**Background**

An orthopaedic workshop attached to a rehabilitation clinic fits people who have lost a hand below the elbow. Many of them cannot afford a powered hand or keep one charged and repaired. The workshop needs a body-powered right prosthetic hand, complete with forearm socket and shoulder harness. It will build about 30 a year, each for one wearer.

**Goals**

- Pinch small objects with 15 N, for a cable pull of no more than 120 N. Hold anything from a paper cup, uncrushed, to a tool handle.
- Also hold a card between thumb and side of the index, and carry a 1.5 kg bag on hooked fingers.
- Bear 22 N on the pad of each finger.
- Take 28 mm of cable travel between a loosely open hand and a fist, before stretch. The shoulder gives 45 mm in all.
- Turn at the wrist by at least 150° and stay where it is set.
- Weigh no more than 650 g, harness included.
- Let a technician replace any cord with hand tools.

**Constraints**

- Match the wearer's other hand: at most 95 mm across the knuckles and 200 mm from wrist to middle fingertip.
- The limb is 56 mm across at 30 mm from its rounded end, 65 mm at 60 mm, and 85 mm at the elbow, 150 mm from the end.
- The forearm side must accept standard adult terminal devices with a 1/2-20 UNF stud, so that the wearer can change to a hook.
- Daily use indoors and out, 0 to 40 °C, with rain and sweat.
- Materials and bought parts: aim below US$200 a set.
- The workshop has filament printers, up to 350 mm tall, and a small lathe and mill. There is no money for hardened tooling, and one technician has two working days for each set.

---

## What 120 N at the shoulder must pay for

The hard target is the pinch. With its middle joint fully bent, the index tip lies 50 mm from its knuckle pin, so 15 N there needs up to 15 × 50 = 0.75 N m. The hand must also survive 22 N on all four fingers at once. That is 88 N, up to 152 mm ahead of the wrist face.

## Choices that shape the hand

| Question | Option | Result at the brief's limits |
| --- | --- | --- |
| What does the cable do? | Opens the hand against springs | Springs must hold the full pinch; a paper cup gets the same 15 N as a tool |
| | **Closes it; elastics open it** | Force follows the shoulder, but the wearer must keep pulling |
| How do the fingers share the pull? | Equal shares | 120 / 4 = 30 N each, so a pinch of 30 × 9 / 50 = 5.4 N |
| | Fixed bar | The first finger to touch stops the others |
| | **Swivelling bar, tendons set to different lengths** | The index leads and takes most of the pull; the others follow as the bar tilts |
| How is the thumb placed? | Fixed opposite the fingers | No key grip |
| | Held by friction | Must resist 15 N × 58 mm = 0.87 N m, which the other hand must beat at each change |
| | **Swung by hand, held by a pin** | Three positions, with only a light spring to push back at each change |
| How is the socket made? | Laminate over a plaster form | Thinner, but takes much of the technician's two days |
| | **Printed shell** | Runs unattended |

## Fingers that fit the stroke

Each finger has two links. The knuckle turns 0 to 90°, the middle joint 10 to 100°. Tendons run on the palm side of the pins and elastics on the back.

Rounded lips carry the tendon across each joint. At 52° of bend the index tendon works about 9 mm from its knuckle pin. The pinch then needs 0.75 N m / 9 mm = 83 N, which leaves 37 N of the 120 N for sheath friction, elastics and the other fingers' share.

For the middle finger, the knuckle takes about 14 mm of tendon and the middle joint about 10 mm from its relaxed bend of 43°. It is clamped 4 mm slack, so its full bend takes 28 mm. Ring and little finger have 3 mm of slack, the index none.

The joiner starts 40 mm from the cable's mouth in the palm. It needs 28 mm, 7 mm for stretch, and 4 mm for its own tail. That leaves 1 mm.

## Hinges without bought pins

Knuckle width sets a finger pitch of about 22 mm, so there is little room for pin heads. The pins are 2.85 mm PLA filament. All nine take less than 0.3 m of it, which suits the US$200 aim better than turned pins. Middle and ring finger share one pin, 42 mm long. Index and little finger are splayed and have their own.

The worst case is 22 N on the open middle finger, 64 mm from its knuckle. The stop bears about 6.5 mm above the pin, so the pin sees 22 × 64 / 6.5 = 220 N. In double shear that is 220 / (2 × 6.4) = 17 MPa. PLA shears at about 30 MPa, so there is no large reserve, and bending and creep at 40 °C are left out. If the pins fail under a lasting load in test, they must become steel.

Middle-joint and thumb pins get a hot-formed head at each end. No hot tool reaches between the knuckles, so those three pins are glued.

## A thumb that is set by hand

The thumb's carrier swings 95° on two steel stubs. A sprung 3 mm steel rivet locks it for key grip, open hand or pinch. The rivet works only 6.2 mm from the swing axis, so 0.87 N m puts 140 N on it. Printed holes would wear, so the three lock holes are in a brass plate bonded into the palm.

The thumb's tendon passes beside the swing axis, so the swing also sets its timing. Set aside, the thumb closes ahead of the fist. Opposed, it rests on its stops as the fixed jaw of a pinch.

## Wrist and cable

The 1/2-20 stud passes through the palm's rear wall. Its nut tightens on a 15 mm steel shoulder, so the plastic carries no preload. The stud's weakest section is a 10.8 mm relief just behind the wrist face. The moment there is 88 N × 155 mm = 13.6 N m, or about 110 MPa. Stainless steel 303 yields at 190 MPa or more, so it carries that bending once. For daily use this isn't shown: the relief's corners are still sharp in the model and need a radius, and fatigue under the nut's preload has to be worked out.

A rubber ring gives the wrist its friction. Over 180° of turn the thread moves the hand 0.64 mm, so the squeeze varies from 10 to 23 %. A nylon-tipped screw adds friction.

The cable's sheath is held on both sides of the wrist, by a crimped stop in the palm and a collar in a lug on the socket. Turning the wrist therefore draws no cable.

## A socket printed upright

The shell is 4 mm thick. Where it becomes hollow, at 29 mm outer radius, 88 N × 197 mm gives about 2 MPa. That is low even across printed layers, which hold some 20 MPa in PETG. It stands on its wrist end, about 300 mm tall, within the 350 mm printer height. A separate cup carries the limb's end.

The nose ends level with the wrist body. That leaves the hand's nut and friction ring in sight, but a nose that covered them would sink the thread 14 mm, and standard hooks are not made for such a recess.

## Materials and processes

| Pieces | Material | Process and what it asks |
| --- | --- | --- |
| Palm, cover, thumb carrier, ten digit links | PLA | Filament printed; links lie on a flat palm side, and hinge holes are drilled, except the palm's for the shared pin |
| Hinge and knuckle pins | PLA filament | Cut; headed hot or glued |
| Socket, limb cup, anchor plate, lock slider | PETG | Filament printed; the socket is sanded and painted |
| Wrist stud, axle stubs | Stainless steel 303 | Turned |
| Wrist body, stud nut | Aluminium 6061-T6 | Turned and tapped |
| Tendon joiner, hanger | Aluminium 6061-T6 | Milled from bar |
| Sheave, lock bush | Brass C360 | Turned and reamed |
| Lock plate, lock sleeve | Brass C260 | Cut from sheet; sawn from tube |
| Lock spring | Stainless steel 304 | Coiled |
| Finger and thumb grips | Silicone | Pressed in simple moulds |
| Friction ring, anchor tab | Rubber, leather | Cut from sheet |
| Harness tail, tapes | Webbing, hook and loop | Cut and sewn |

Bought parts are the rivet, screws, the sheath anchor's spacer, washer and nut, dowels, crimps, cable balls, D-ring and shoulder webbing. Tendons are 1 mm pre-stretched polyester, elastics 2 mm cord, and the control cable 1.6 mm steel in a 5 mm sheath.

## Assembly and cord changes

1. Pin each tip to its root, and thread and knot its cords.
2. Bond the lock plate into the palm, fit the sheave, and pin the fingers.
3. Build the thumb and its lock, set the carrier in the palm, and push in the axle stubs from the rear.
4. Fit stud and nut. Seat the sheath, then clamp the tendons with the hand open.
5. Close the cover and pull on the grips.
6. Bond wrist body and cup into the socket, set the friction ring on the wrist body, screw in the hand, and anchor the sheath.
7. Join the cable to the harness.

For a cord change, the grips pull off and two screws free the cover. Finger tendons are held by clamp screws, and the other cords by knots.

## Check against the brief

No change named below is in the model yet: it still has the joiner that gives the index too small a share of the pull.

- **Pinch, 15 N at 120 N:** not yet met; to be tested once the joiner is changed. It holds if friction, elastics and the other fingers together take less than 37 N. The margin is thin: the bar stops tilting once the ring or little finger is fully bent, and that finger's share of the pull may use up the 37 N. On a thick object the index alone may fall slightly short until the middle finger joins. The 37 N cannot pay for a fully bent finger's share and for friction too, so before release the joiner must give the index a larger share of the pull. The lengths of its arms have to be worked out for that: with the ball nearer the index's tendon, the bar tilts further for the same travel, and the palm has only 1 mm to spare.
- **Paper cup to tool handle:** to be tested. Force follows the shoulder, but nothing locks the grip, so the shoulder must hold it.
- **Card grip:** provided by the aside position; its force is to be tested.
- **1.5 kg bag:** to be tested. On one finger, even with its middle joint only at 10°, 14.7 N × 17 mm / 5 mm = 50 N in its tendon.
- **22 N on each finger:** to be tested; the knuckle pins are the weak point.
- **Travel:** to be tested. The middle finger's full bend takes 28 mm; with 7 mm of stretch and 4 mm more from fully opened tips it is 39 mm of the 45 mm. But at 28 mm the little finger's knuckle has turned only about 72°, so the fist may not be tight. That finger's 3 mm of slack and its tendon's lips must be set anew along with the joiner's arms.
- **Wrist turn:** met, 180°. Holding is to be tested at the loose end of the turn.
- **Mass:** 550 g estimated against 650 g; to be weighed.
- **Size:** met, 86 mm across the knuckles and 173 mm to the fingertip with its grip.
- **Limb fit:** shaped to the given sizes; to be tested on the wearer.
- **Standard terminal devices:** met at the wrist. The 1/2-20 thread starts level with the socket's nose, so a hook screws in as the hand does, down to the friction ring. The ring takes 4 mm of its stud, and the nylon-tipped screw sits 7.5 mm further in, so it bears fully only on studs of about 13 mm or more; a shorter one is held by the ring alone. A hook also needs its own cable.
- **Cord changes with hand tools:** to be tested. Screws and knots undo easily, but the thumb's new tendon must be drawn round a closed-in sheave, and a new control cable needs its second ball swaged on after threading.
- **0 to 40 °C, rain and sweat:** to be tested. PLA softens in a hot parked car, so the hand's printed parts and filament pins must change to PETG, or the buyer be asked whether a warning is enough; that stays open.
- **Cost:** not costed. Printed links, filament pins and the absence of hard tooling serve it.
- **Two days of labour:** to be timed. The printed socket serves it.

Two more trade-offs remain. Clearances in the lock allow about 2.5 mm of play at the thumb's end, and a worn knuckle pin must be drilled out.

design.py (build123d, millimetres) builds the pieces and their assembly, and ends with product, the parts list, where each made piece names the folder of its shop programs. Its other words: bodies: what moves as one, the first standing still; joins: how the copies of a body hold; joints: a tree, each at 0 in the pose drawn; after: joints that move first; holds_by: the pair that keeps a setting, or hand, or load; lifted: off the floor for this move; stops: copies that meet at the end of a range; couples: gears, screws, belts and cables; followers: pushed along until they touch; springs: their two ends; cables: drawn only; order: each copy with the way it comes from, and how far; show: about six seconds of the product at work; stands: false if it is held, hung or bolted down; mounted: what a wall, door or bench holds; slack: loose by nature, but captive; yearly: how many are made in a year; spec: the ratings, loads, sizes and flows of such a product; tools: tool points with their payload. Part 1 of 3:

FILE: design.py
import math
from collections import namedtuple
from functools import cache

from build123d import *


# The hand's frame: X from the wrist face to the fingers, Y toward the thumb, Z out of the back.
WRIST_HEIGHT = 33.5
HAND_ROLL = 15
STUD_Y, STUD_Z = -3, -3  # the wrist's axis in the hand's frame

PLAY = 0.4  # between printed faces that pass each other
STOP_GAP = 0.1  # at an opening stop
BIG = 100  # a cutter that runs right through

# Pins and cords
PIN_D, PIN_HOLE, LONG_PIN_HOLE = 2.85, 3, 3.2  # 2.85 mm filament; its holes are drilled, but the long pin's stay as printed
PIN_HEAD_D, PIN_HEAD_H, FLAT_HEAD_H, PIN_SEAT_D, PIN_SEAT_L = 5, 1.7, 1.2, 5.8, 2
PIN_SPARE = 3  # a blank stands this far out of its fork at each end
GRIP, SHORT_GRIP, LONG_GRIP = 18, 16, 42  # a pin's length in its fork
TENDON_D, TENDON_DUCT = 1, 2  # pre-stretched polyester braid, which gives 1.7 mm at 100 N
LIP_R, LIP_MOUTH, TENDON_FLOOR = 1.5, 2.2, 3  # a tendon leaves each duct over a rounded lip, on a floor this thick
ELASTIC_D, ELASTIC_DUCT = 2, 2.8
CABLE_D, SHEATH_D = 1.6, 5
ELASTIC_KNOT_D, TENDON_KNOT_D, BALL_D = 4.4, 3.4, 4
ELASTIC_POCKET, TENDON_POCKET, CORD_GROOVE = 4.6, 3.8, 3
ELASTIC_LIFT = 0.3  # of its duct in a root
FINGER_NAIL, THUMB_NAIL = (7, 2.2), (13, 7.6)  # the elastic's knot: back from the tip's end, and its height
PAD_KNOT = 17

# A hinge: radii of the fork's cheeks and of the tongue, its crown, the radius of its cord groove, its width; height of
# the elastic above the pin; how far the stop face leans back; travel.
# A finger's tendon works on 5 to 10 mm at both hinges, its elastic on 5.2 at the knuckle and 3.6 at the mid joint. So the mid joint
# closes first, onto its stop, and the hooked finger then swings its end onto the thumb's pad. Inside sizes
Hinge = namedtuple("Hinge", "cheek barrel crown hub tongue elastic lean travel")
KNUCKLE = Hinge(6.2, 6, 0, 4.2, 9, 5.2, 0, 90)
MID_JOINT = Hinge(6.2, 8, 1.2, 2.6, 10, 3.6, 0, 90)
THUMB_BASE = Hinge(5, 4.8, 0, 2.8, 8.4, 6.2, 22, 60)
THUMB_JOINT = Hinge(4.8, 5.4, 0.4, 2.8, 8.4, 6.2, 0, 80)
# A tendon's lips: behind the first pin, ahead of it, and to each side of the second.
# They are further out where a finger gets more of the pull, so that all close together
Lips = namedtuple("Lips", "behind ahead mid")
LIPS = {"Index": Lips(7.5, 16, 9), "Middle": Lips(9, 18, 10.5), "Ring": Lips(9, 18, 10.5), "Little": Lips(6.6, 10, 8), "Thumb": Lips(6.2, 8, 6)}
FORK_CLEAR, HEEL_RUN, SLOT_RUN = 30, 14, 12  # a fork is cleared so far ahead, down its heel, and in its slot
ROOT_HEEL, TIP_RELIEF = 2.6, 0.5  # a root's heel is bevelled this far above the cheek's foot; degrees of room past the travel
NOSE, NOSE_R = 2, 11  # a root's back runs this far past the mid joint, curved in plan

# Sculpted bodies are lofted through rows: x, y from and to, z from and to, fullness (2 is an ellipse).
FINGER_PAD, THUMB_PAD = -7.5, -5.5  # the flat on the palm side of a link
FINGER_END = [(24, -8.6, 8.6, -8, 7.8, 2.4), (15, -8.2, 8.2, -8, 6.8, 2.4), (8, -7.5, 7.5, -7.7, 5.2, 2.3),
              (4, -6.2, 6.2, -6.7, 3.3, 2.2), (1.4, -4.1, 4.1, -5.1, 1.1, 2), (0, -0.9, 0.9, -2.9, -1.5, 2)]  # x back from the end
THUMB_END = [(24, -8.6, 8.6, -6.2, 11.8, 2.4), (15, -8.2, 8.2, -6.2, 11.4, 2.4), (10, -7.5, 7.5, -6.2, 8.4, 2.3),
             (5, -6.1, 6.1, -5.6, 5.2, 2.2), (1.6, -3.9, 3.9, -4, 2.4, 2), (0, -0.9, 0.9, -1.6, -0.2, 2)]
GRIP_WALL, GRIP_STRETCH = 0.8, 0.5  # a grip stands so far off its tip, and is moulded so much smaller inside

# A digit: its first pin's place, splay and lift; lengths of root and tip; width; height of the back at both pins;
# the pins' grip; the tip's droop at its stop, and as it lies.
Digit = namedtuple("Digit", "at splay lift root tip width mid_width back mid_back grip droop lies")
FINGERS = {
    "Index": Digit((83.5, 33.4, 0), 3.5, -3, 38, 39, 19.6, 18.8, 10, 9.6, GRIP, 10, 40),
    "Middle": Digit((87, 10.7, 0), 0, 0, 44, 42, 20, 18.8, 10.6, 9.7, GRIP, 10, 43),
    "Ring": Digit((87, -12, 0), 0, 1, 41, 40, 20, 18.8, 10, 9.6, GRIP, 10, 38),
    "Little": Digit((78.8, -33.6, -1.5), -2.5, 4, 35.5, 37, 17.6, 17, 9, 9.4, SHORT_GRIP, 10, 23),
}
THUMB = Digit((25, 17, 0), 50, 0, 24, 30, 18.2, 17.8, 12, 12, SHORT_GRIP, 0, 0)  # in the carrier's frame
DIGITS = {**FINGERS, "Thumb": THUMB}
FINGER_GAP, GAP_R, GAP_TAPER = 3.2, 0.5, 6  # the gaps between the knuckles run out in a V
HOOD_CORNER = (3.2, 1.5)  # and flare at the front, along and across

# Palm: rows as above, then the depth of the valleys between the knuckles and the fall toward the little finger.
PALM = [(0, -23, 23, -17, 11.5, 3, 0, 0), (1.2, -26.5, 26, -18.6, 13.6, 3, 0, 0), (4, -30, 28.5, -19.4, 15, 3, 0, 0),
        (11, -34.5, 31.5, -19.6, 15.6, 3, 0, 0), (21, -39, 35.5, -19.2, 15.8, 3, 0, 0), (35, -42, 39.5, -17.6, 15.5, 3.1, 0, 0),
        (53, -42.5, 41.5, -14.6, 14.4, 3.4, 0.3, 0.06), (66, -42.3, 42.5, -12.8, 13.2, 3.7, 1.9, 0.13),
        (75, -42.3, 43, -11.6, 12.7, 4, 3.6, 0.16), (83, -42.4, 43.2, -10.6, 12.2, 4.2, 5.4, 0.16),
        (89, -42.4, 43.3, -10, 11.6, 4.2, 5.8, 0.14), (96, -42.4, 43.4, -9.6, 10.6, 4.2, 5.8, 0.12)]
VALLEYS, GAP_ROOTS, VALLEY_WIDTH = (-23.4, -0.65, 22.1), (76, 83.5, 80.4), 3
PALM_PAD = -18  # the flat heel
SIDE_WALL, FLOOR, COVER_WALL, SEAM, CAVITY_R = 3.4, 3, 2.4, 0.3, 8
LEDGE_PLAY, BOSS_PLAY = 0.2, 0.3  # under the cover, and round its bosses
FRONT_LEDGE = 5.7  # the knuckle wall's step is flat at this height
SPLIT = 3  # the cover's rim lies on the side walls at this height
COVER_REAR = [(11, -46), (8, -28), (5.6, -12), (5.6, -4), (9.6, 2.4)]
COVER_BEND = [(45, 17.4), (51.5, 22.5), (54, 31), (54.5, 47)]
COVER_FRONT = [(74.5, 47), (76.2, 22), (76.6, 2), (74.4, -20), (71, -38), (69, -46)]
CAVITY = [(12, -46), (12, 1.4), (47, 16.3), (53.5, 21.5), (56, 30), (56, 47), (71, 47), (72.6, 22), (73, 2), (70.6, -20), (66, -38), (64, -46)]
# Cover screws: place, top of the boss, seat of the head.
COVER_SCREWS = [((10.8, -3.7), 12, 13.5), ((66.8, -36.8), SPLIT, 4.5)]
BOSS_D, SCREW_D, SCREW_L, PILOT_D, SCREW_CLEAR, SCREW_SEAT_D = 7.4, 2.9, 9.5, 2.3, 3.2, 6.2
DOWEL_AT, DOWEL_D, DOWEL_L, DOWEL_OUT, DOWEL_SEAT, DOWEL_CLEAR = (72.2, 39.6), 2.5, 10, 3, 2.6, 2.8  # the dowel in the cover's corner hole
KNUCKLE_HEEL = 3.8  # the palm is cut back so far for a closed finger
KNUCKLE_WALL_IN = 16.5  # ducts run this far behind a knuckle pin
WALL_ELASTIC, ELASTIC_DIVE = 3.9, 1.2  # the elastic's height in the knuckle wall; it comes out this much lower
WALL_TENDON, EXIT_R = -4.8, 4  # the tendon's height there; it turns toward the joiner on this radius

# Thumb recess and carrier. The carrier's frame: X along its axle, Y toward the thumb, Z out of the slider's face.
RECESS_AT, RECESS_SLANT = (10.2, 13.2), 23
AXLE_OUT, AXLE_Z = 7, 0.7  # the swing axis from the recess's back wall
SWING_LIES = 55  # below the palm's plane
ASIDE, OPPOSED = -40, 55  # from there to the lock holes for key grip and pinch
CARRIER_L, CARRIER_R, CARRIER_FACE, CARRIER_BACK, CARRIER_EDGE, CARRIER_PLAY = 37, 9.5, 10, 7.9, 2.5, 0.3
RECESS_L = CARRIER_L + 2 * CARRIER_PLAY
HORN_R, HORN_L, HORN_EDGE = 10.5, 9, 6
HEEL_FROM, HEEL_TO, HEEL_RISE = 13, 18.5, 4.5  # under the horn the recess's wall slopes forward between these radii, as the thumb's neck does
THUMB_HEEL, CARRIER_SIDE = 12, 9
NECK_FROM, NECK_TO = 3, 24.6  # from the axle; the far plane breaks the edge of the stop
NECK = [(-32, -11, 9.2, -6, 19, 4.5), (-22, -11, 9.3, -6, 15.8, 4.2), (-13, -10.7, 9.4, -6, 13.2, 3.6), (-5, -9.6, 9.3, -6, 12.2, 2.9), (8, -9, 9, -6, 12, 2.5)]
# The axle is in two stubs, so that each comes out past the wrist stud.
# Bush, its seat and lock plate are reamed; the lock holes leave the rivet room for the scatter of their places
AXLE_D, AXLE_L, AXLE_EDGE, AXLE_HOLE, AXLE_SEAT = 4.96, 18, 0.4, 5, 5.2
AXLE_AT = (23.5, -3.8)  # the stubs' rear ends in the carrier
AXLE_GROOVE_AT, AXLE_GROOVE_W, AXLE_GROOVE_D = 10, 3.15, 4  # for the tip of a set screw
AXLE_SCREW_D, AXLE_SCREW_L, AXLE_SCREW_PILOT, AXLE_SCREW_ANGLE = 3, 6, 2.5, -70  # it forms its own thread
AXLE_PULL_D, AXLE_PULL_L = 2.5, 4  # a screw turned into its end draws it out
LOCK_R, LOCK_BORE, LOCK_END_WALL, LOCK_HOLE, LOCK_RELIEF, LOCK_DEPTH = 6.2, 5.3, 1.2, 3.2, 3.6, 3.4
LOCK_PLATE_R, LOCK_PLATE_T, LOCK_PLATE_FLAT = 9.2, 2.28, 4.5
BUSH_D, BUSH_BORE, BUSH_L, SMALL_EDGE = 5.26, 3.03, 2.8, 0.2
RIVET_D, RIVET_L, RIVET_HEAD_D, RIVET_HEAD_H, RIVET_OUT = 3, 30, 5, 1, 2.9  # to ISO 2341 A, whose shank is h11
LOCK_TRAVEL = 3.6
SPRING_D, SPRING_WIRE, SPRING_COILS, SPRING_FREE = 4.2, 0.4, 5, 10.5  # as thick as a ballpoint pen's
SPRING_AT = RIVET_L + RIVET_HEAD_H - RIVET_OUT
SPRING_FITTED = CARRIER_L - LOCK_END_WALL - SPRING_AT
SPRING_SEAT_D, SPRING_SEAT_AT = 4.8, 32.5  # past the travel of the rivet's head the bore narrows, and centres the spring
SLOT_FROM, SLOT_TO, SLOT_W, SLOT_FLOOR, RIB_R = 3, 30, 8.2, 7.8, 3.6
SLIDER_L, SLIDER_W, SLIDER_TOP, SLIDER_EDGE = 15.5, 7.6, 11.2, 0.8
BUMP_AT, BUMP_R, BUMP_H = 12.4, 3, 0.8  # a finger pushes on it
SLIDER_STEM, SLIDER_STEM_H, SLIDER_WINDOW = 5.8, 4.3, 6.9  # its legs have room to spread in the window
SLIDER_FIT, SLIDER_MOUTH, SLIDER_THROAT, SLIDER_LEAD = 3.1, 2.4, -1.3, (2.2, -3)  # its legs snap over the rivet
SLIDER_SLIT, SLIDER_RELIEF, SLIDER_ROOF = 1.6, (5, 0.8), 1  # a T-slot lets them spread
STEM_END = SLOT_FROM + SLIDER_L - LOCK_TRAVEL  # from here on only its roof, which slides over the rib
SLEEVE_D, SLEEVE_WALL, SLEEVE_L = 4, 0.4, RIVET_L - RIVET_OUT - STEM_END  # between the slider and the rivet's head
# The thumb's tendon turns on a nose beside the swing axis, so the swing times the thumb. Set aside, it closes ahead of the fist,
# for a key grip; opposed, its tendon is slack and leaves the pull to the pinch
THUMB_CORD_X, CORD_NOSE = 24, (7, -3.3)  # its plane, and the nose's centre
THUMB_CORD_SLOPE, THUMB_CORD_LOW = 16, -3  # its way from the thumb's fork
FAN_ANGLES = (195, 318)
WINDOW_FROM, WINDOW_H, WINDOW_Z, WINDOW_BEND, WINDOW_R = 15.5, 5, -4.5, (30.5, -12), 7  # in the recess's back wall; its front edge is round
# From there it runs round a sheave in the knuckle wall, and so comes to the joiner in line with the pull
SHEAVE_AT, SHEAVE_D, SHEAVE_T, SHEAVE_BORE, SHEAVE_GROOVE_W, SHEAVE_GROOVE_D = (76.5, -0.6, -5), 7, 3, 2.53, 1.3, 5.2
SHEAVE_MOUTH, SHEAVE_FLARE, SHEAVE_PIN_AT, SHEAVE_PIN_L = 5, 1.8, -9.5, 14  # its pocket's mouth, and its dowel's lower end and length
THUMB_DUCT, THUMB_KNOT = (-1, 0, 5.4), (-14, -7.8, 11.4)  # the elastic's way through the carrier, in the thumb root's frame

# Sheath seat. Sheath and crimped stop end against a shoulder, in a pocket that the cover shuts
SHEATH_SEAT, SHEATH_WAY = (9.4, -13.8, 9.4), Vector(9, 2.6, -3.8).normalized()
SHEATH_HELD, SHEATH_BORE = 9, 5.4
STOP_D, STOP_L = 7, 3
SHOULDER_L, SHOULDER_D, CABLE_SLOT, SLOT_FLARE = 4, 11, 2.2, 4.6
# A bight of cord on the rear edge
TIE = [(-2, -11.5, 13.2), (1.4, -11.2, 14.4), (5.4, -10.4, 15.9), (1.4, -8.6, 14.5), (-2, -6.5, 13.4)]

# Joiner: a balance bar that swivels on the cable's ball, index and middle finger on one arm, ring and little finger on the other.
# Each of these tendons is set for length with the hand open, and clamped under a screw: the index's taut, the middle finger's 4 mm slack,
# the other two 3 mm. So the index leads, and takes the pull in a pinch. Its frame: the ball's pocket, X to the knuckles
JOINER_PLAN = [(-4, 3.9), (0.5, 9.5), (4.5, 9.5), (9, 5)]  # half of it
JOINER_TOP, JOINER_STEP, JOINER_FOOT, JOINER_BLOCK = 3.2, -3.1, -6.2, 2.9  # heights; the ball's block ends so far ahead
BALL_POCKET, BALL_BACK, SWIVEL_W, SWIVEL_TO = 4.2, 0.4, 2.2, -0.8  # the cable swings in a slot behind the ball
CLAMPS = {"Index": (2.5, 6.9), "Middle": (6, 2.9), "Ring": (6, -2.9), "Little": (2.5, -6.9)}
CLAMP_D, CLAMP_L, TURN_D, TURN_T = 2.5, 5, 4.5, 0.7  # a screw, and the turn of cord that it squeezes
EYE_D, EYE_Z, EYE_SLOPE = 1.5, -1.8, 17  # the thumb's tendon runs through it to a knot
PULL_TO, JOINER_AT = (72, -1, -2.5), 40  # the line of the pull, and the open hand's joiner on it
PULL = 28  # the cable's travel to a fist; the joiner has 7 mm more, for the cords' stretch
THUMB_WAIT = 21  # in its middle lock hole the thumb stands on its stops for so much of the pull, and closes in the rest

# Wrist: 1/2-20 UNF, the thread of adult terminal devices
THREAD_D, THREAD_PITCH, THREAD_CORE = 12.7, 1.27, 11.5
STUD_AF, STUD_HEAD, STUD_WALL, STUD_OUT, STUD_EDGE, RELIEF_D, RELIEF_W = 17, 5, 4, 33, 1, 10.8, 3
STUD_SHOULDER = 15  # the nut is tightened on this, and not on the palm's wall
STUD_PLAY, STUD_CHANNEL = 0.2, 44  # head and shoulder are bedded in epoxy
NUT_D, NUT_T, NUT_EDGE, NUT_HOLE, NUT_PCD = 30, 13, 0.5, 3, 22
RING_D, RING_BORE, RING_T, RING_SQUEEZED = 19, 13.5, 5, 4  # 60 Shore A, squeezed 10 to 23 % over the wrist's turn
BODY_D, BODY_L, BODY_EDGE, BODY_AT = 31, 20, 1, NUT_T + RING_SQUEEZED
BODY_FLAT, BODY_STEP = 14, 2.5  # it goes in from the nose, clocked by a flat, up to a shoulder this wide
GLUE_GROOVES, GLUE_GROOVE_W, GLUE_GROOVE_D = (11.5, 15.5), 2, 29.4
SET_AT, SET_ANGLE, SET_ACCESS = 24.5, 98, 6.4  # the hole in the socket that the key goes through
SET_D, SET_L, SET_PITCH, SET_TIP_D, SET_TIP_L, SET_KEY, SET_KEY_L = 5, 10, 0.8, 2.4, 1.2, 2.5, 3
WRIST_RANGE = (-140, 40)  # 90 each way from where the sheath lies straightest

# Socket. Its frame: X from the hand to the elbow, Z toward the elbow's crease. Rows: x, centre y and z, radius.
SOCKET_ROLL = -34
SOCKET = [(3, 0, 0, 18.5), (5.5, 0, 0, 21), (10, 0, 0, 23.3), (17, 0, 0.2, 25), (26, 0.4, 1.1, 26.3), (45, 1.2, 3.5, 29), (63, 1.7, 5, 31),
          (99, 2.2, 6.6, 33), (134, 2.6, 7.9, 34.5), (170, 3.4, 9.8, 36.6), (195, 3.8, 11.2, 38), (213, 4.2, 12.6, 39.2), (225, 5, 15.2, 41.4),
          (235, 6.4, 19.2, 45), (250, 7.4, 21.8, 46.6), (268, 8, 23.5, 46.5), (285, 8.4, 25, 44), (302, 8.8, 26.5, 39.5), (326, 9, 28, 34)]
SOCKET_WALL = 4
NOSE_EDGE = 2.5  # the nose is cut off level with the wrist body, so that a hook's base meets the thread
TRIM = [(231, 85), (231.5, 68), (235, 59.5), (245, 56.6), (262, 57), (279, 55.6), (298, 49), (311, 39), (316.5, 24), (314, 10), (303, -6), (298, -35)]  # side view of the brim
TRIM_SKEW, TRIM_PIVOT, BRIM_R = 5, (300, 8), 1.4  # the outer wing is the shorter
CUP = [(106, 5), (107.5, 10.5), (112, 17.5), (120, 23.4), (130, 28.1), (140, 30.4)]  # its dome: x, radius
CUP_RIM = [1.6, 1]  # its wall thins toward the rim
CUP_SEAT, CUP_WALL, GLUE_GAP, GLUE_FILM = (146, 153, 160), 2, 0.15, 0.1  # it lies against the shell at these x

# Sheath anchor on the outer wing. Its frame: Z along the screw, X along the sheath.
ANCHOR_X, ANCHOR_ANGLE, ANCHOR_OUT, ANCHOR_TILT, ANCHOR_PAD_D = 308.5, 100, 0.8, 11, 9
ANCHOR_SCREW_D, ANCHOR_SCREW_L, ANCHOR_HOLE, ANCHOR_SEAT = 3, 16, 3.4, -6.8  # its head lies 0.3 under the plate's face
# The plate is a cushion-shaped strip: rows along the brim, as for a sculpted body.
PLATE = [(-20, 2.5, 5, -11.2, -9.2, 2), (-19, 0.5, 6.6, -11.8, -7.2, 2.4), (-15, -1.6, 7.2, -10.4, -4.2, 3), (-8, -4.6, 6, -8.2, -1.8, 3),
         (0, -5.6, 5.6, -7.2, -0.8, 3.6), (8, -5, 5.6, -8.1, -1.7, 3), (13, -3.6, 5.4, -9.2, -4.2, 2.4), (14, -0.5, 2.5, -8.6, -6.4, 2)]
PLATE_FIT = 0.06
TAB_T, TAB_R, TAB_OFFSET, TAB_NECK, TAB_X, TAB_END_R = 1.5, 2.7, 11, 60, (-7, 12), 7  # it guides the sheath, and holds its collar down
SPACER_D, SPACER_HOLE, PLY_GAP = 6, 6.1, 0.04  # the leather bears on a spacer, and the washer shuts its plies
# A collar is crimped on the sheath, and lies in a lug ahead of the tab, so the sheath takes the cable's load between hand and elbow
COLLAR_D, COLLAR_L, COLLAR_AT = 8, 8, -19
LUG_W, LUG_WALL, LUG_TOP, LUG_FOOT, LUG_RAMP, LUG_EDGE, LUG_ROLL = 13, 3, 3, -7.5, 8, 1.5, 16
SHEATH_RUN = [(19, 26.6, 47), (40, 33.8, 43), (62, 39, 41), (105, 44.6, 38), (146, 49.9, 29.5), (188, 56.6, 14.5), (232, 64, 7)]  # its slack lies behind the socket
SHEATH_END, CABLE_RUN = (381, 62, 21), [(414, 63, 14), (447, 61, 7), (473, 54, 4)]

# Harness
WEB_W, WEB_T = 25, 1.5
RING_AT, TAIL_HEADING = (508, -18), 25  # the middle of the D-ring's bar
TAIL_L, FLAP_L, FOLD_R = 168, 97, 1.75
HOOK_TAPE, LOOP_TAPE, TAPE_W = (4, 116, 2), (4, 96, 1.5), 24  # from and to behind the ring, thickness; they lap 22 cm2, and hold 300 N of pull
D_WIRE, D_WIDTH, D_DEPTH, D_CORNER, D_ROUND = 3, 36, 24, 3, 13  # on the wire's centre line
HANGER_L, HANGER_T, HANGER_TAIL, HANGER_W, HANGER_HOOK_W, HANGER_ON_RING = 55, 6.5, 5, 10, 6, 7
RING_UP = 1.5  # the ring lies high in its slot, which leaves the hook a thick back
HANGER_SLOT_X, HANGER_SLOT_W, HANGER_SCREW_X, HANGER_BALL_X, HANGER_POCKET, HANGER_GROOVE = 50, 3.6, 45.3, 40.1, 4.4, 1.9
HANGER_FLOORS = RING_UP - D_WIRE / 2 - 0.1, -CABLE_D / 2 - 0.1, -BALL_D / 2  # of slot, groove and pocket
HANGER_SCREW_D, HANGER_SCREW_L = 4, 6
# The shoulder loop as it lies: a point on each edge, from one sewn end round to the other.
LOOP_SEWN, LOOP_LAP = 122, 46  # its ends begin so far behind the ring, and lap the tail so far
LOOP = [((326, -82.5, 2.4), (335, -106, 2.4)), ((280, -99, 0.8), (288, -122.5, 0.8)), ((218, -122, 0.8), (226, -145.5, 0.8)), ((152, -143.5, 0.8), (160, -167.5, 0.8)),
        ((118, -152.5, 0.8), (128, -174, 0.8)), ((98, -156, 0.8), (113, -175, 0.8)), ((93.5, -155, 1.2), (106, -174.5, 2.6)), ((90.5, -151, 2.6), (102, -171, 7.5)),
        ((90, -145, 3.6), (101.5, -164, 13)), ((92.5, -137, 3.2), (106, -153, 17.5)), ((100, -125, 2), (117, -138, 19)), ((118, -103, 1), (135, -116, 19)),
        ((137, -86, 1), (150, -97, 22)), ((153, -80, 1), (160, -85, 25)), ((170, -79.5, 1), (174, -78, 25.5)), ((192, -82, 1), (196, -70, 22.5)),
        ((217, -84, 1), (221, -67, 18.5)), ((244, -88, 1), (248, -68, 15)), ((277, -96, 1.8), (281, -76, 14.5)), ((309, -102, 4), (310, -80, 13.5)),
        ((338, -103, 4.9), (331, -80, 9.2))]

# Standard parts
COVER_HEAD, CLAMP_HEAD, HANGER_HEAD, SCREW_POINT = (5.5, 2.4), (5, 2.1), (8, 3.1), 2.3  # pan heads: diameter, height
SUNK_HEAD_D, SUNK_HEAD_LAND, SUNK_SLOT = 5.5, 0.4, (0.8, 0.7)  # ISO 2009 M3
WASHER_BORE, WASHER_D, WASHER_T, LOCK_NUT_AF, LOCK_NUT_H = 3.2, 9, 0.8, 5.5, 4

UP = (Align.CENTER, Align.CENTER, Align.MIN)
DOWN = (Align.CENTER, Align.CENTER, Align.MAX)

WRIST = Pos(0, 0, WRIST_HEIGHT)
HAND = WRIST * Rot(0, 0, 180) * Rot(HAND_ROLL, 0, 0) * Pos(0, -STUD_Y, -STUD_Z)
SOCKET_AT = WRIST * Rot(SOCKET_ROLL, 0, 0)
RECESS = Pos(*RECESS_AT) * Rot(0, 0, RECESS_SLANT) * Pos(0, AXLE_OUT, AXLE_Z)  # on the swing axis, in the hand's frame
CARRIER = RECESS * Pos(CARRIER_PLAY, 0, 0) * Rot(-SWING_LIES, 0, 0)
THUMB_PIN = Pos(*THUMB.at) * Rot(0, 0, THUMB.splay) * Rot(-90, 0, 0)  # in the carrier's frame
THUMB_CORD = THUMB_PIN * Rot(0, -THUMB_CORD_SLOPE, 0)
ALONG_WRIST = WRIST * Rot(SOCKET_ROLL + SET_ANGLE - 180, 0, 0) * Rot(0, 90, 0)  # Z toward the elbow, X along the set screw
STUD = HAND * Pos(STUD_WALL, STUD_Y, STUD_Z) * Rot(0, 90, 0)
D_RING = Pos(*RING_AT, HANGER_T / 2 + RING_UP) * Rot(0, 0, TAIL_HEADING)
HANGER = D_RING * Pos(HANGER_ON_RING, D_WIDTH / 2 + HANGER_SLOT_X, -RING_UP) * Rot(0, 0, -90)
SHEATH_LINE = Location(Plane(SHEATH_SEAT, x_dir=SHEATH_WAY.cross(Vector(0, 0, -1)), z_dir=SHEATH_WAY))
CABLE_MOUTH = Vector(SHEATH_SEAT) + SHEATH_WAY * SHOULDER_L
PULL_WAY = (Vector(PULL_TO) - CABLE_MOUTH).normalized()
PULL_LINE = Location(Plane(CABLE_MOUTH, x_dir=PULL_WAY, z_dir=PULL_WAY.cross(Vector(0, 0, 1).cross(PULL_WAY))))
LOCK_PLATE = RECESS * Pos(-LOCK_PLATE_T, 0, 0) * Rot(-SWING_LIES, 0, 0) * Rot(0, 90, 0) * Rot(0, 0, 180)  # Z along the axle, X through the middle lock hole


def first_pin(name):
    """A digit's root in the hand's frame: X along it, Y along the pin, Z out of its back."""
    d = DIGITS[name]
    return CARRIER * THUMB_PIN if name == "Thumb" else Pos(*d.at) * Rot(0, 0, d.splay) * Rot(0, -d.lift, 0)


def second_pin(name):
    return first_pin(name) * Pos(DIGITS[name].root, 0, 0) * Rot(0, DIGITS[name].lies, 0)


def hinges(name):
    return (THUMB_BASE, THUMB_JOINT) if name == "Thumb" else (KNUCKLE, MID_JOINT)


def spot(place, *xyz):
    return (place * Pos(*xyz)).position


def way(place, *xyz):
    return (spot(place, *xyz) - place.position).normalized()


def polar(r, angle):
    return r * math.cos(math.radians(angle)), r * math.sin(math.radians(angle))


# ---- Lofts and cutters

def eased(rows, count):
    """Rows at even steps, on curves that pass through the given ones and never overshoot them."""
    steps = [math.hypot(b[0] - a[0], max(abs(v - u) for u, v in zip(a[1:5], b[1:5]))) for a, b in zip(rows, rows[1:])]
    rates = [[(v - u) / h for u, v in zip(a, b)] for a, b, h in zip(rows, rows[1:], steps)]
    slopes = [rates[0], *([2 * p * q / (p + q) if p * q > 0 else 0 for p, q in zip(a, b)] for a, b in zip(rates, rates[1:])), rates[-1]]
    out = []
    for i in range(count):
        s, k = i * sum(steps) / (count - 1), 0
        while k < len(steps) - 1 and s > steps[k]:
            s, k = s - steps[k], k + 1
        t, h = s / steps[k], steps[k]
        out.append([(1 + 2 * t) * (1 - t) ** 2 * a + t * (1 - t) ** 2 * h * p + t * t * (3 - 2 * t) * b + t * t * (t - 1) * h * q
                    for a, b, p, q in zip(rows[k], rows[k + 1], slopes[k], slopes[k + 1])])
    return out


def section(count, x, y0, y1, z0, z1, n, valley=0, fall=0):
    """A superellipse across X, through so many points."""
    points = []
    for k in range(count):
        c, s = polar(1, 360 * k / count)
        r = (abs(c) ** n + abs(s) ** n) ** (-1 / n)
        y = (y0 + y1) / 2 + r * c * (y1 - y0) / 2
        dip = valley * sum(math.exp(-((y - v) / VALLEY_WIDTH) ** 2 / 2) for v in VALLEYS)
        high = (z1 - z0) / 2 * (1 + fall * (r * c - 0.4)) - dip if s > 0 else (z1 - z0) / 2 - dip / 2
        points.append(Vector(x, y, (z0 + z1) / 2 + r * s * high))
    half, step = count // 2, math.pi * (z1 - z0) / count
    sides = [(points[:half + 1], Vector(0, 0, step)), (points[half:] + points[:1], Vector(0, 0, -step))]
    return Wire([Edge.make_spline(side, [up, -up], parameters=list(range(half + 1)), scale=False) for side, up in sides])


def skin(rows, stations=16, points=20, start=-BIG):
    """A sculpted solid, or its part from x = start on."""
    return Solid.make_loft([section(points, *row) for row in eased(rows, stations) if row[0] >= start])


def duct(a, b, d):
    """A round passage from a to b."""
    a, b = Vector(a), Vector(b)
    return Solid.make_cylinder(d / 2, (b - a).length, Plane(a, z_dir=b - a))


def pin_holes(place, grip, heads=(1, -1), d=PIN_HOLE):
    """A pin's hole through a fork, with a seat on each side that has a head."""
    seats = [duct(spot(place, 0, s * grip / 2, 0), spot(place, 0, s * (grip / 2 + PIN_SEAT_L), 0), PIN_SEAT_D) for s in heads]
    return [duct(spot(place, 0, -grip / 2 - PIN_SEAT_L, 0), spot(place, 0, grip / 2 + PIN_SEAT_L, 0), d), *seats]


def tendon_groove(lip, height, depth=HEEL_RUN):
    """Side view of the groove from a pin to a duct's mouth, with the rounded lip that the tendon runs over."""
    roof, floor, end = height + LIP_MOUTH / 2, height - LIP_MOUTH / 2, lip + math.copysign(LIP_R + 0.5, lip)
    with BuildSketch() as groove:
        corners = [(0, roof), (0, -depth), (lip, -depth), (lip, floor), (end, floor), (end, roof)]
        Polygon(*(corners if lip > 0 else corners[::-1]), align=None)
        fillet(groove.vertices().sort_by_distance((lip, floor, 0))[0], LIP_R)
    return groove.sketch


def barrel(hinge, play=0):
    """A crowned tongue about Y, or with play its slot."""
    r, half = hinge.barrel + play, hinge.tongue / 2 + play
    with BuildPart() as tongue:
        with BuildSketch():
            with BuildLine():
                ThreePointArc((hinge.crown - r, -half), (-r, 0), (hinge.crown - r, half))
                Polyline((hinge.crown - r, half), (0, half), (0, -half), (hinge.crown - r, -half))
            make_face()
        revolve(axis=Axis.Y)
    return tongue.part


def fork_cutter(hinge, width, heel):
    """What leaves a fork with its hood: all before the stop face and the cheeks, and the tongue's slot."""
    r, slot = hinge.cheek, hinge.barrel + PLAY
    top = Vector(polar(r, hinge.lean)) + Vector(polar(20, 90 + hinge.lean))
    with BuildPart() as cutter:
        with BuildSketch(Plane.XZ):
            with BuildLine():
                ThreePointArc(polar(r, hinge.lean), polar(r, -30), (0, -r))
                Polyline((0, -r), (-heel, -r), (-heel - HEEL_RUN, -r - HEEL_RUN), (FORK_CLEAR, -r - HEEL_RUN), (FORK_CLEAR, top.Y), top, polar(r, hinge.lean))
            make_face()
        extrude(amount=width / 2, both=True)
        with BuildSketch(Plane.XZ):
            with BuildLine():
                ThreePointArc((0, slot), polar(slot, 135), (-slot, 0))
                Polyline((-slot, 0), (-slot, -r - 4), (SLOT_RUN, -r - 4), (SLOT_RUN, slot), (0, slot))
            make_face()
        extrude(amount=hinge.tongue / 2 + PLAY, both=True)
    return cutter.part


# ---- Fingers and thumb

def pad(name):
    return THUMB_PAD if name == "Thumb" else FINGER_PAD


def tendon_height(name):
    return pad(name) + TENDON_FLOOR + TENDON_DUCT / 2


def root_rows(name):
    d, low = DIGITS[name], pad(name) - 0.8
    half, mid_half = d.width / 2, d.mid_width / 2
    ease = 0.2 if name == "Thumb" else 1  # a finger's link rounds off toward both seams
    return [(-3, -half + 3 * ease, half - 3 * ease, low, d.back - 1.6 * ease, 2.5), (6, -half + 2 * ease, half - 2 * ease, low, d.back - 0.7 * ease, 2.5),
            (11, -half, half, low, d.back, 2.5), (d.root - 9, -mid_half - 0.2, mid_half + 0.2, low, d.mid_back + 0.2, 2.5),
            (d.root - 2, -mid_half, mid_half, low, d.mid_back, 2.6), (d.root + 7, -mid_half + 2 * ease, mid_half - 2 * ease, low, d.mid_back - 1.6 * ease, 2.6)]


def end_rows(name, grow=0):
    """The last 24 mm of a tip, from its very end; grown for the grip."""
    rows, slim = (THUMB_END, 1) if name == "Thumb" else (FINGER_END, DIGITS[name].grip / GRIP)
    return [(-x + grow * max(1 - x / 8, 0), y0 * slim - g, y1 * slim + g, z0 - g, z1 + g, n) for x, y0, y1, z0, z1, n in rows for g in [grow * min(0.2 + x / 4, 1)]]


def tip_rows(name):
    d, low = DIGITS[name], pad(name) - 0.7
    half = d.mid_width / 2
    fork = [(-8, -half + 0.3, half - 0.3, low, d.mid_back + 0.3, 2.7), (0, -half, half, low, d.mid_back + 0.2, 2.7)]
    return fork + [(d.tip + x, *rest) for x, *rest in end_rows(name)]


def nail_knot(name):
    """Where the elastic's knot lies in a tip."""
    back, height = THUMB_NAIL if name == "Thumb" else FINGER_NAIL
    return DIGITS[name].tip - back, 0, height


def pad_knot(name):
    """Where the tendon's knot lies in a tip."""
    return PAD_KNOT, 0, tendon_height(name)


def root_link(name):
    """The first link of a digit: a tongue at each end, and a duct for each cord."""
    d, (first, second), flat, lips, low = DIGITS[name], hinges(name), pad(name), LIPS[name], tendon_height(name)
    face, heel = first.cheek + PLAY, first.cheek - ROOT_HEEL
    stop = Vector(polar(first.cheek + STOP_GAP, first.lean))
    wedge = -90 - (second.travel + d.droop) / 2
    with BuildPart() as root:
        with BuildSketch(Plane.XZ):  # side view between the hinges
            Polygon(stop + Vector(polar(14, 90 + first.lean)), stop + Vector(polar(3, 90 + first.lean)), (face, 1), (face, -heel), (face - heel - flat, flat),
                    (d.root + flat / math.tan(math.radians(wedge)), flat), (d.root, 0), (d.root + 6, 0), (d.root + 6, 16), align=None)
            Circle(face, mode=Mode.SUBTRACT)
        extrude(amount=d.width, both=True)
        with BuildSketch(Plane.XY.offset(-1)):  # the nose, which the tip's lip meets
            with Locations((d.root + NOSE - NOSE_R, 0)):
                Rectangle(BIG, BIG, align=(Align.MIN, Align.CENTER))
                Circle(NOSE_R, mode=Mode.SUBTRACT)
        extrude(amount=20, mode=Mode.SUBTRACT)
        with Locations((d.root, 0)), Locations(Plane.XZ.offset(second.tongue / 2), Plane.ZX.offset(second.tongue / 2)):  # room for the tip's cheeks
            Cylinder(second.cheek + PLAY, d.width, align=UP, mode=Mode.SUBTRACT)
        add(skin(root_rows(name), 18), mode=Mode.INTERSECT)
        with BuildSketch(Plane.XZ):  # tongue at the first hinge
            Circle(first.barrel)
            Rectangle(face + 3, 2 * first.barrel, align=(Align.MIN, Align.CENTER))
        extrude(amount=first.tongue / 2, both=True)
        with Locations((d.root, 0)):  # tongue at the second
            add(barrel(second))
        split(bisect_by=Plane.XY.offset(flat))
        with BuildSketch(Plane.XZ):  # cord grooves round both tongues
            with Locations((face - 0.5, 0)):
                Rectangle(16, 2 * first.barrel + 0.2, align=(Align.MAX, Align.CENTER))
            add(tendon_groove(lips.ahead, low))
            roof, back = min(second.elastic + 1.1, second.barrel + 0.2), -second.hub - TENDON_DUCT
            with Locations((d.root, 0)):
                add(tendon_groove(-lips.mid, low))
                Polygon((back, -9), (9, -9), (9, roof), (1, roof), (1, 0), (back, 0), align=None)
            Circle(first.hub, mode=Mode.SUBTRACT)
            with Locations((d.root, 0)):
                Circle(second.hub, mode=Mode.SUBTRACT)
        extrude(amount=CORD_GROOVE / 2, both=True, mode=Mode.SUBTRACT)
        add(duct((1, 0, first.elastic + ELASTIC_LIFT), (d.root + 4, 0, second.elastic + ELASTIC_LIFT), ELASTIC_DUCT), mode=Mode.SUBTRACT)
        add(duct((lips.ahead, 0, low), (d.root - lips.mid, 0, low), TENDON_DUCT), mode=Mode.SUBTRACT)
        with Locations(Plane.XZ), Locations((0, 0), (d.root, 0)):
            Cylinder(PIN_HOLE / 2, d.width, mode=Mode.SUBTRACT)
    return root.part


def tip_link(name):
    """The last link of a digit: a fork, and a pocket for each cord's knot. Its heel closes onto the root's."""
    d, hinge = DIGITS[name], hinges(name)[1]
    wedge = -90 + (hinge.travel + d.droop) / 2 + TIP_RELIEF
    at_stop = Rot(0, -d.droop, 0)
    nail, knot = Vector(nail_knot(name)), Vector(pad_knot(name))
    with BuildPart() as tip:
        with BuildSketch(Plane.XZ):  # side view: open toward the palm by the hinge's travel
            Polygon((0, 0), (pad(name) / math.tan(math.radians(wedge)), pad(name)), (d.tip + 1, pad(name)), (d.tip + 1, 16), (-4, 16), align=None)
        extrude(amount=d.width, both=True)
        with Locations(at_stop * Pos(NOSE - NOSE_R, 0, 1)):  # the lip, hollowed to the root's nose
            Cylinder(NOSE_R + STOP_GAP, 20, align=UP, mode=Mode.SUBTRACT)
        with BuildSketch(Plane.XZ):  # cheeks
            Circle(hinge.cheek)
        extrude(amount=d.width, both=True)
        add(barrel(hinge, PLAY), mode=Mode.SUBTRACT)  # slot for the tongue
        add(skin(tip_rows(name), 22), mode=Mode.INTERSECT)
        add(pin_holes(Location(), d.grip), mode=Mode.SUBTRACT)
        add(duct((0, 0, hinge.elastic), nail, ELASTIC_DUCT), mode=Mode.SUBTRACT)
        with BuildSketch(Plane.XZ):
            add(tendon_groove(LIPS[name].mid, knot.Z))
        extrude(amount=CORD_GROOVE / 2, both=True, mode=Mode.SUBTRACT)
        add(duct((LIPS[name].mid, 0, knot.Z), knot, TENDON_DUCT), mode=Mode.SUBTRACT)
        with BuildSketch(Plane.XY.offset(nail.Z - ELASTIC_KNOT_D / 2)):
            with Locations((nail.X, 0)):
                RectangleRounded(ELASTIC_POCKET, ELASTIC_POCKET, 0.8)
        extrude(amount=BIG, mode=Mode.SUBTRACT)
        with Locations(knot + Vector(0, 0, TENDON_KNOT_D / 2)):
            Cylinder(TENDON_POCKET / 2, BIG, align=DOWN, mode=Mode.SUBTRACT)
    return tip.part


def thimble_skins(name):
    """Outside and inside of a grip; the inside runs on past its mouth."""
    mouth, *rest = end_rows(name, -GRIP_STRETCH)
    return skin(end_rows(name, GRIP_WALL), 20), skin([(mouth[0] - 2, *mouth[1:]), mouth, *rest], 20)


def thimble(name):
    """A silicone grip, a little smaller than the tip that it is pulled over. X runs to its end."""
    outside, inside = thimble_skins(name)
    with BuildPart() as grip:
        add(outside)
        add(inside, mode=Mode.SUBTRACT)
    return grip.part


def filament_pin(grip):
    """A length of filament, melted into a head at each end once it is in its hinge."""
    with BuildPart() as pin:
        Cylinder(PIN_D / 2, grip)
        with BuildSketch(Plane.XZ):
            with BuildLine():
                rim, top = grip / 2, grip / 2 + PIN_HEAD_H
                TangentArc((0, top), (PIN_HEAD_D / 2, rim), tangent=(1, 0))
                Polyline((PIN_HEAD_D / 2, rim), (0, rim), (0, top))
            make_face()
            mirror(about=Plane.XZ)
        revolve(axis=Axis.Z)
    return pin.part


def knuckle_pin(grip):
    """A length of filament with one head, pressed flat on hot metal before it goes in."""
    with BuildPart() as pin:
        Cylinder(PIN_D / 2, grip)
        with Locations((0, 0, grip / 2)):
            Cylinder(PIN_HEAD_D / 2, FLAT_HEAD_H, align=UP)
        fillet(pin.edges().sort_by(Axis.Z)[-1], FLAT_HEAD_H / 2)
    return pin.part


def make_index_root():
    return root_link("Index")


def make_index_tip():
    return tip_link("Index")


def make_middle_root():
    return root_link("Middle")


def make_middle_tip():
    return tip_link("Middle")


def make_ring_root():
    return root_link("Ring")


def make_ring_tip():
    return tip_link("Ring")


def make_little_root():
    return root_link("Little")


def make_little_tip():
    return tip_link("Little")


def make_thumb_root():
    return root_link("Thumb")


def make_thumb_tip():
    return tip_link("Thumb")


def make_finger_grip():
    return thimble("Index")


def make_thumb_grip():
    return thimble("Thumb")


def make_hinge_pin():
    return filament_pin(GRIP)


def make_short_pin():
    return filament_pin(SHORT_GRIP)


# No hot tool gets between the knuckles: their pins are glued into the palm, and headed only on its free sides

def make_index_pin():
    return knuckle_pin(GRIP)


def make_little_pin():
    return knuckle_pin(SHORT_GRIP)


def make_long_pin():
    with BuildPart() as pin:
        Cylinder(PIN_D / 2, LONG_GRIP)
    return pin.part


def make_knot(d):
    """A stopper knot in a cord."""
    with BuildPart() as knot:
        Sphere(d / 2)
    return knot.part


# ---- Palm and cover

@cache
def palm_skin():
    return skin(PALM, 26, 80)


def palm_room(more=0):
    """The inside of tray and cover."""
    return skin([(x, y0 + SIDE_WALL + more, y1 - SIDE_WALL - more, z0 + FLOOR + more + valley / 3, z1 - COVER_WALL - more - 0.8 * valley, n, 0, fall)
                 for x, y0, y1, z0, z1, n, valley, fall in PALM[2:10]], 12, 32)


def cover_plan(gap=0):
    """All above the split that lies within the cover's outline."""
    with BuildPart() as plan:
        with BuildSketch(Plane.XY.offset(SPLIT)):
            with BuildLine():
                along = Vector(COVER_BEND[0]) - Vector(COVER_REAR[-1])
                Spline(*[(x - gap, y + gap) for x, y in COVER_REAR], tangents=((-0.2, 1), along))
                Spline(*[(x - gap, y + gap) for x, y in COVER_BEND], tangents=(along, (0, 1)))
                Spline(*[(x + gap, y + gap) for x, y in COVER_FRONT])
                for (x0, y0), (x1, y1), s0, s1 in ((COVER_REAR[-1], COVER_BEND[0], -1, -1), (COVER_BEND[-1], COVER_FRONT[0], -1, 1), (COVER_FRONT[-1], COVER_REAR[0], 1, -1)):
                    Line((x0 + s0 * gap, y0 + gap), (x1 + s1 * gap, y1 + gap))
            make_face()
        extrude(amount=20, dir=(0, 0, 1))
    return plan.part


def bosses():
    return [(at, top) for at, top, _ in COVER_SCREWS] + [(DOWEL_AT, SPLIT)]


def cavity_plan():
    with BuildPart() as plan:
        with BuildSketch(Plane.XY.offset(-25)) as outline:
            Polygon(*CAVITY[::-1], align=None)
            fillet([v for v in outline.vertices() if abs(v.Y) < 40], CAVITY_R)
            with Locations(*[at for at, _ in bosses()]):
                Circle(BOSS_D / 2, mode=Mode.SUBTRACT)
        extrude(amount=50)
    return plan.part


def sheath_way():
    """The sheath's way through rear wall and cover, the pocket of its stop, and the cable's way on."""
    return [duct(spot(SHEATH_LINE, 0, 0, -20), SHEATH_SEAT, SHEATH_BORE), duct(spot(SHEATH_LINE, 0, 0, -STOP_L - PLAY), SHEATH_SEAT, STOP_D + PLAY),
            duct(SHEATH_SEAT, CABLE_MOUTH + SHEATH_WAY * 3, CABLE_SLOT)]


def sheath_slot():
    """The seat is open on top, so that sheath and cable lift out."""
    half = [(SHEATH_BORE / 2 - 0.05, -20), (SHEATH_BORE / 2 - 0.05, -STOP_L - PLAY), ((STOP_D + PLAY) / 2 - 0.05, -STOP_L - PLAY), ((STOP_D + PLAY) / 2 - 0.05, 0),
            (CABLE_SLOT / 2 - 0.05, 0), (CABLE_SLOT / 2 - 0.05, 1)]
    with BuildPart() as slot:
        with BuildSketch(Plane.XZ):
            Polygon(*half, *[(-x, z) for x, z in half[::-1]], align=None)
        extrude(amount=-HEEL_RUN)
        with BuildSketch(Plane.XZ.offset(CABLE_SLOT / 2 + 0.1)):
            with Locations((0, 1)):
                Rectangle(2 * SHOULDER_L + CABLE_SLOT, SHOULDER_L, align=(Align.CENTER, Align.MIN))
                with GridLocations(2 * SLOT_FLARE + CABLE_SLOT + 0.1, 0, 2, 1):
                    Circle(SLOT_FLARE, mode=Mode.SUBTRACT)
        extrude(amount=-HEEL_RUN)
    return SHEATH_LINE * slot.part


def inboard(name):
    """The side of a finger that its tendon turns to."""
    return -1 if FINGERS[name].at[1] > PULL_TO[1] else 1


def knuckle_cutter(name):
    """All that the knuckle wall gives up to one finger, in the frame of its pin."""
    lip, side, half = LIPS[name].behind, inboard(name), FINGERS[name].width / 2
    with BuildPart() as cutter:
        add(fork_cutter(KNUCKLE, 2 * half + FINGER_GAP + 1, KNUCKLE_HEEL))
        with BuildSketch(Plane.XZ):
            add(tendon_groove(-lip, WALL_TENDON))
        extrude(amount=CORD_GROOVE / 2, both=True)
        with BuildSketch(Plane.XY.offset(WALL_TENDON + 0.05)):  # the tendon's way on, round toward the joiner
            with Locations((-lip - 0.5, side * (EXIT_R + 0.1) / 2)):
                Rectangle(KNUCKLE_WALL_IN - lip, EXIT_R + CORD_GROOVE - 0.1, align=(Align.MAX, Align.CENTER))
            with Locations((-lip - 0.5, side * (EXIT_R + CORD_GROOVE / 2 - 0.1))):
                Circle(EXIT_R, mode=Mode.SUBTRACT)
        extrude(amount=LIP_MOUTH / 2, both=True)
        add(duct((-3, 0, WALL_ELASTIC), (-KNUCKLE_WALL_IN, 0, WALL_ELASTIC - ELASTIC_DIVE), ELASTIC_DUCT))
        with BuildSketch():  # the hood's corners
            for s in (1, -1):
                corners = [(KNUCKLE.cheek - HOOD_CORNER[0], s * (half + 1)), (KNUCKLE.cheek + 0.2, s * (half - HOOD_CORNER[1])), (KNUCKLE.cheek + 0.2, s * (half + 1))]
                Polygon(*corners[::s], align=None)
        extrude(amount=HEEL_RUN, both=True)
    return cutter.part


def recess_cutter():
    """The thumb's recess about its axis. Its lower wall ends the swing."""
    lower = SWING_LIES + OPPOSED
    foot = Vector(polar(CARRIER_R + CARRIER_PLAY, 270 - lower))
    with BuildPart() as cutter:
        with BuildSketch(Plane.YZ):
            Polygon((-AXLE_OUT, 30), (-AXLE_OUT, 0), foot, foot + Vector(polar(30, -lower)), (30, -30), (30, 30), align=None)
            Circle(CARRIER_R + PLAY)
        extrude(amount=RECESS_L)
        with BuildSketch():  # the sloping heel stays
            Polygon((0, -HEEL_FROM), (0, -40), (HEEL_RISE, -40), (HEEL_RISE, -HEEL_TO), align=None)
        revolve(axis=Axis.X, revolution_arc=180, mode=Mode.SUBTRACT)
        add(duct((-BIG, 0, 0), (CARRIER_PLAY + AXLE_AT[0] + AXLE_L + PLAY, 0, 0), AXLE_SEAT))
        with BuildSketch(Plane.XY.offset(WINDOW_Z)):  # window for the thumb's tendon
            with Locations((WINDOW_BEND[0], -AXLE_OUT)):
                Rectangle(WINDOW_BEND[0] - WINDOW_FROM, 2 * WINDOW_R, align=Align.MAX)
            with Locations(WINDOW_BEND):
                Circle(WINDOW_R, mode=Mode.SUBTRACT)
        extrude(amount=WINDOW_H / 2, both=True)
    return cutter.part


def sheave_pocket():
    """Too close for the cord to jump off, under a pitched roof that prints without support."""
    r, half = SHEAVE_D / 2 + PLAY, (SHEAVE_T + PLAY) / 2
    with BuildPart() as pocket:
        with BuildSketch(Plane.YZ):
            Polygon((-r, -half), (0, -half), (0, half + r), (-r, half), align=None)
        revolve(axis=Axis.Z, revolution_arc=180)
        for x, w in ((0, r), (-SHEAVE_MOUTH, r + SHEAVE_FLARE)):
            with BuildSketch(Plane.YZ.offset(x)):
                Polygon((-w, -half), (w, -half), (w, half), (0, half + w), (-w, half), align=None)
        loft(ruled=True)
    return pocket.part


def lock_holes():
    """On the lock plate."""
    return [polar(LOCK_R, -angle) for angle in (ASIDE, 0, OPPOSED)]

def lock_plate_outline(play=0):
    """A disc, keyed by a flat on the side away from its holes."""
    with BuildSketch() as outline:
        Circle(LOCK_PLATE_R + play)
        split(bisect_by=Plane.YZ.offset(-LOCK_PLATE_FLAT - play))
    return outline.sketch


def make_palm():
    """The tray: knuckle forks, cavity, thumb recess, and the seats of lock plate, sheave, sheath and wrist stud."""
    with BuildPart() as horn:  # carries the lock plate
        with Locations(RECESS * Rot(0, -90, 0) * Pos(0, 0, -1)):
            Cylinder(HORN_R, HORN_L, align=UP)
        fillet(horn.edges().filter_by(GeomType.CIRCLE).sort_by(Axis.X)[0], HORN_EDGE)
        split(bisect_by=Plane.YZ.offset(PLAY / 2))
    with BuildPart() as ledge:  # the cover lies on it
        add(palm_room(LEDGE_PLAY))
        split(bisect_by=Plane.XY.offset(SPLIT - 1))
        add(cavity_plan() - duct(spot(SHEATH_LINE, 0, 0, -STOP_L), CABLE_MOUTH, SHOULDER_D), mode=Mode.SUBTRACT)
        with Locations((COVER_BEND[-1][0] + 2 * SIDE_WALL, 0, FRONT_LEDGE)):
            Box(BIG, BIG, BIG, align=(Align.MIN, Align.CENTER, Align.MIN), mode=Mode.SUBTRACT)
        for at, top in bosses():
            with Locations((*at, top)):
                Cylinder(BOSS_D / 2 + 2 * BOSS_PLAY, BIG, align=UP, mode=Mode.SUBTRACT)
    with BuildPart() as palm:
        add(palm_skin())
        split(bisect_by=Plane.XY.offset(PALM_PAD))
        add(horn.part)
        add(cover_plan(SEAM), mode=Mode.SUBTRACT)
        add(palm_room() & cavity_plan(), mode=Mode.SUBTRACT)
        add(ledge.part)
        with BuildSketch(Plane.XY):  # gaps between the knuckles
            for y, x in zip(VALLEYS, GAP_ROOTS):
                with BuildLine():
                    root = ThreePointArc((x + GAP_R, y + GAP_R), (x, y), (x + GAP_R, y - GAP_R))
                    Polyline(root @ 1, (x + GAP_TAPER, y - FINGER_GAP / 2), (BIG, y - FINGER_GAP / 2), (BIG, y + FINGER_GAP / 2), (x + GAP_TAPER, y + FINGER_GAP / 2), root @ 0)
                make_face()
        extrude(amount=15, both=True, mode=Mode.SUBTRACT)
        for name in FINGERS:
            add(first_pin(name) * knuckle_cutter(name), mode=Mode.SUBTRACT)
        add(pin_holes(first_pin("Index"), GRIP, [1]), mode=Mode.SUBTRACT)
        add(pin_holes(first_pin("Little"), SHORT_GRIP, [-1]), mode=Mode.SUBTRACT)
        add(pin_holes(shared_pin(), LONG_GRIP, [], LONG_PIN_HOLE), mode=Mode.SUBTRACT)
        add(RECESS * recess_cutter(), mode=Mode.SUBTRACT)
        with BuildSketch(Plane(LOCK_PLATE * Pos(0, 0, -GLUE_FILM))):  # the lock plate's pocket, and room for the rivet behind it
            add(lock_plate_outline(GLUE_FILM))
        extrude(amount=LOCK_PLATE_T + 1, mode=Mode.SUBTRACT)
        with BuildSketch(Plane(LOCK_PLATE * Pos(0, 0, LOCK_PLATE_T))):
            with Locations(*lock_holes()):
                Circle(LOCK_RELIEF / 2)
            make_hull()
        extrude(amount=-LOCK_DEPTH, mode=Mode.SUBTRACT)
        add(Pos(*SHEAVE_AT) * sheave_pocket(), mode=Mode.SUBTRACT)
        add(duct((*SHEAVE_AT[:2], PALM_PAD), (*SHEAVE_AT[:2], SHEAVE_PIN_AT + SHEAVE_PIN_L), DOWEL_SEAT), mode=Mode.SUBTRACT)
        with BuildSketch(Plane.YZ.offset(STUD_WALL)):  # the stud's head cannot turn in here; a corner is up, so the roof prints without support
            with Locations((STUD_Y, STUD_Z)):
                RegularPolygon(STUD_AF / 2 + STUD_PLAY, 6, major_radius=False, rotation=30)
        extrude(amount=STUD_CHANNEL, mode=Mode.SUBTRACT)
        add(duct((-1, STUD_Y, STUD_Z), (STUD_WALL + 1, STUD_Y, STUD_Z), STUD_SHOULDER + 2 * STUD_PLAY), mode=Mode.SUBTRACT)
        add([*sheath_way(), sheath_slot()], mode=Mode.SUBTRACT)
        for at, top, seat in COVER_SCREWS:
            add(duct((*at, top + 1), (*at, seat - SCREW_L - 1), PILOT_D), mode=Mode.SUBTRACT)
        add(duct((*DOWEL_AT, SPLIT + 1), (*DOWEL_AT, SPLIT + DOWEL_OUT - DOWEL_L), DOWEL_SEAT), mode=Mode.SUBTRACT)
    return palm.part


def shared_pin():
    """Middle and ring finger share a pin; index and little finger have their own."""
    return Pos((Vector(FINGERS["Middle"].at) + Vector(FINGERS["Ring"].at)) / 2)


def make_cover():
    """The back of the hand."""
    with BuildPart() as hollow:
        add(palm_room())
        for at, top in bosses():
            with Locations((*at, top)):
                Cylinder(BOSS_D / 2 + BOSS_PLAY, BIG, align=UP, mode=Mode.SUBTRACT)
    with BuildPart() as cover:
        add(palm_skin())
        add(cover_plan(), mode=Mode.INTERSECT)
        add(hollow.part, mode=Mode.SUBTRACT)
        add(sheath_way(), mode=Mode.SUBTRACT)
        for at, _, seat in COVER_SCREWS:
            with Locations((*at, seat)):
                Cylinder(SCREW_SEAT_D / 2, 10, align=UP, mode=Mode.SUBTRACT)
                Cylinder(SCREW_CLEAR / 2, 10, mode=Mode.SUBTRACT)
        with Locations((*DOWEL_AT, SPLIT)):
            Cylinder(DOWEL_CLEAR / 2, 20, mode=Mode.SUBTRACT)
    return cover.part


# ---- Thumb carrier and lock

def axle_screws():
    """On the carrier's axis, Z out along each set screw."""
    return [Pos(x + AXLE_GROOVE_AT, 0, 0) * Rot(AXLE_SCREW_ANGLE - 90, 0, 0) for x in AXLE_AT]
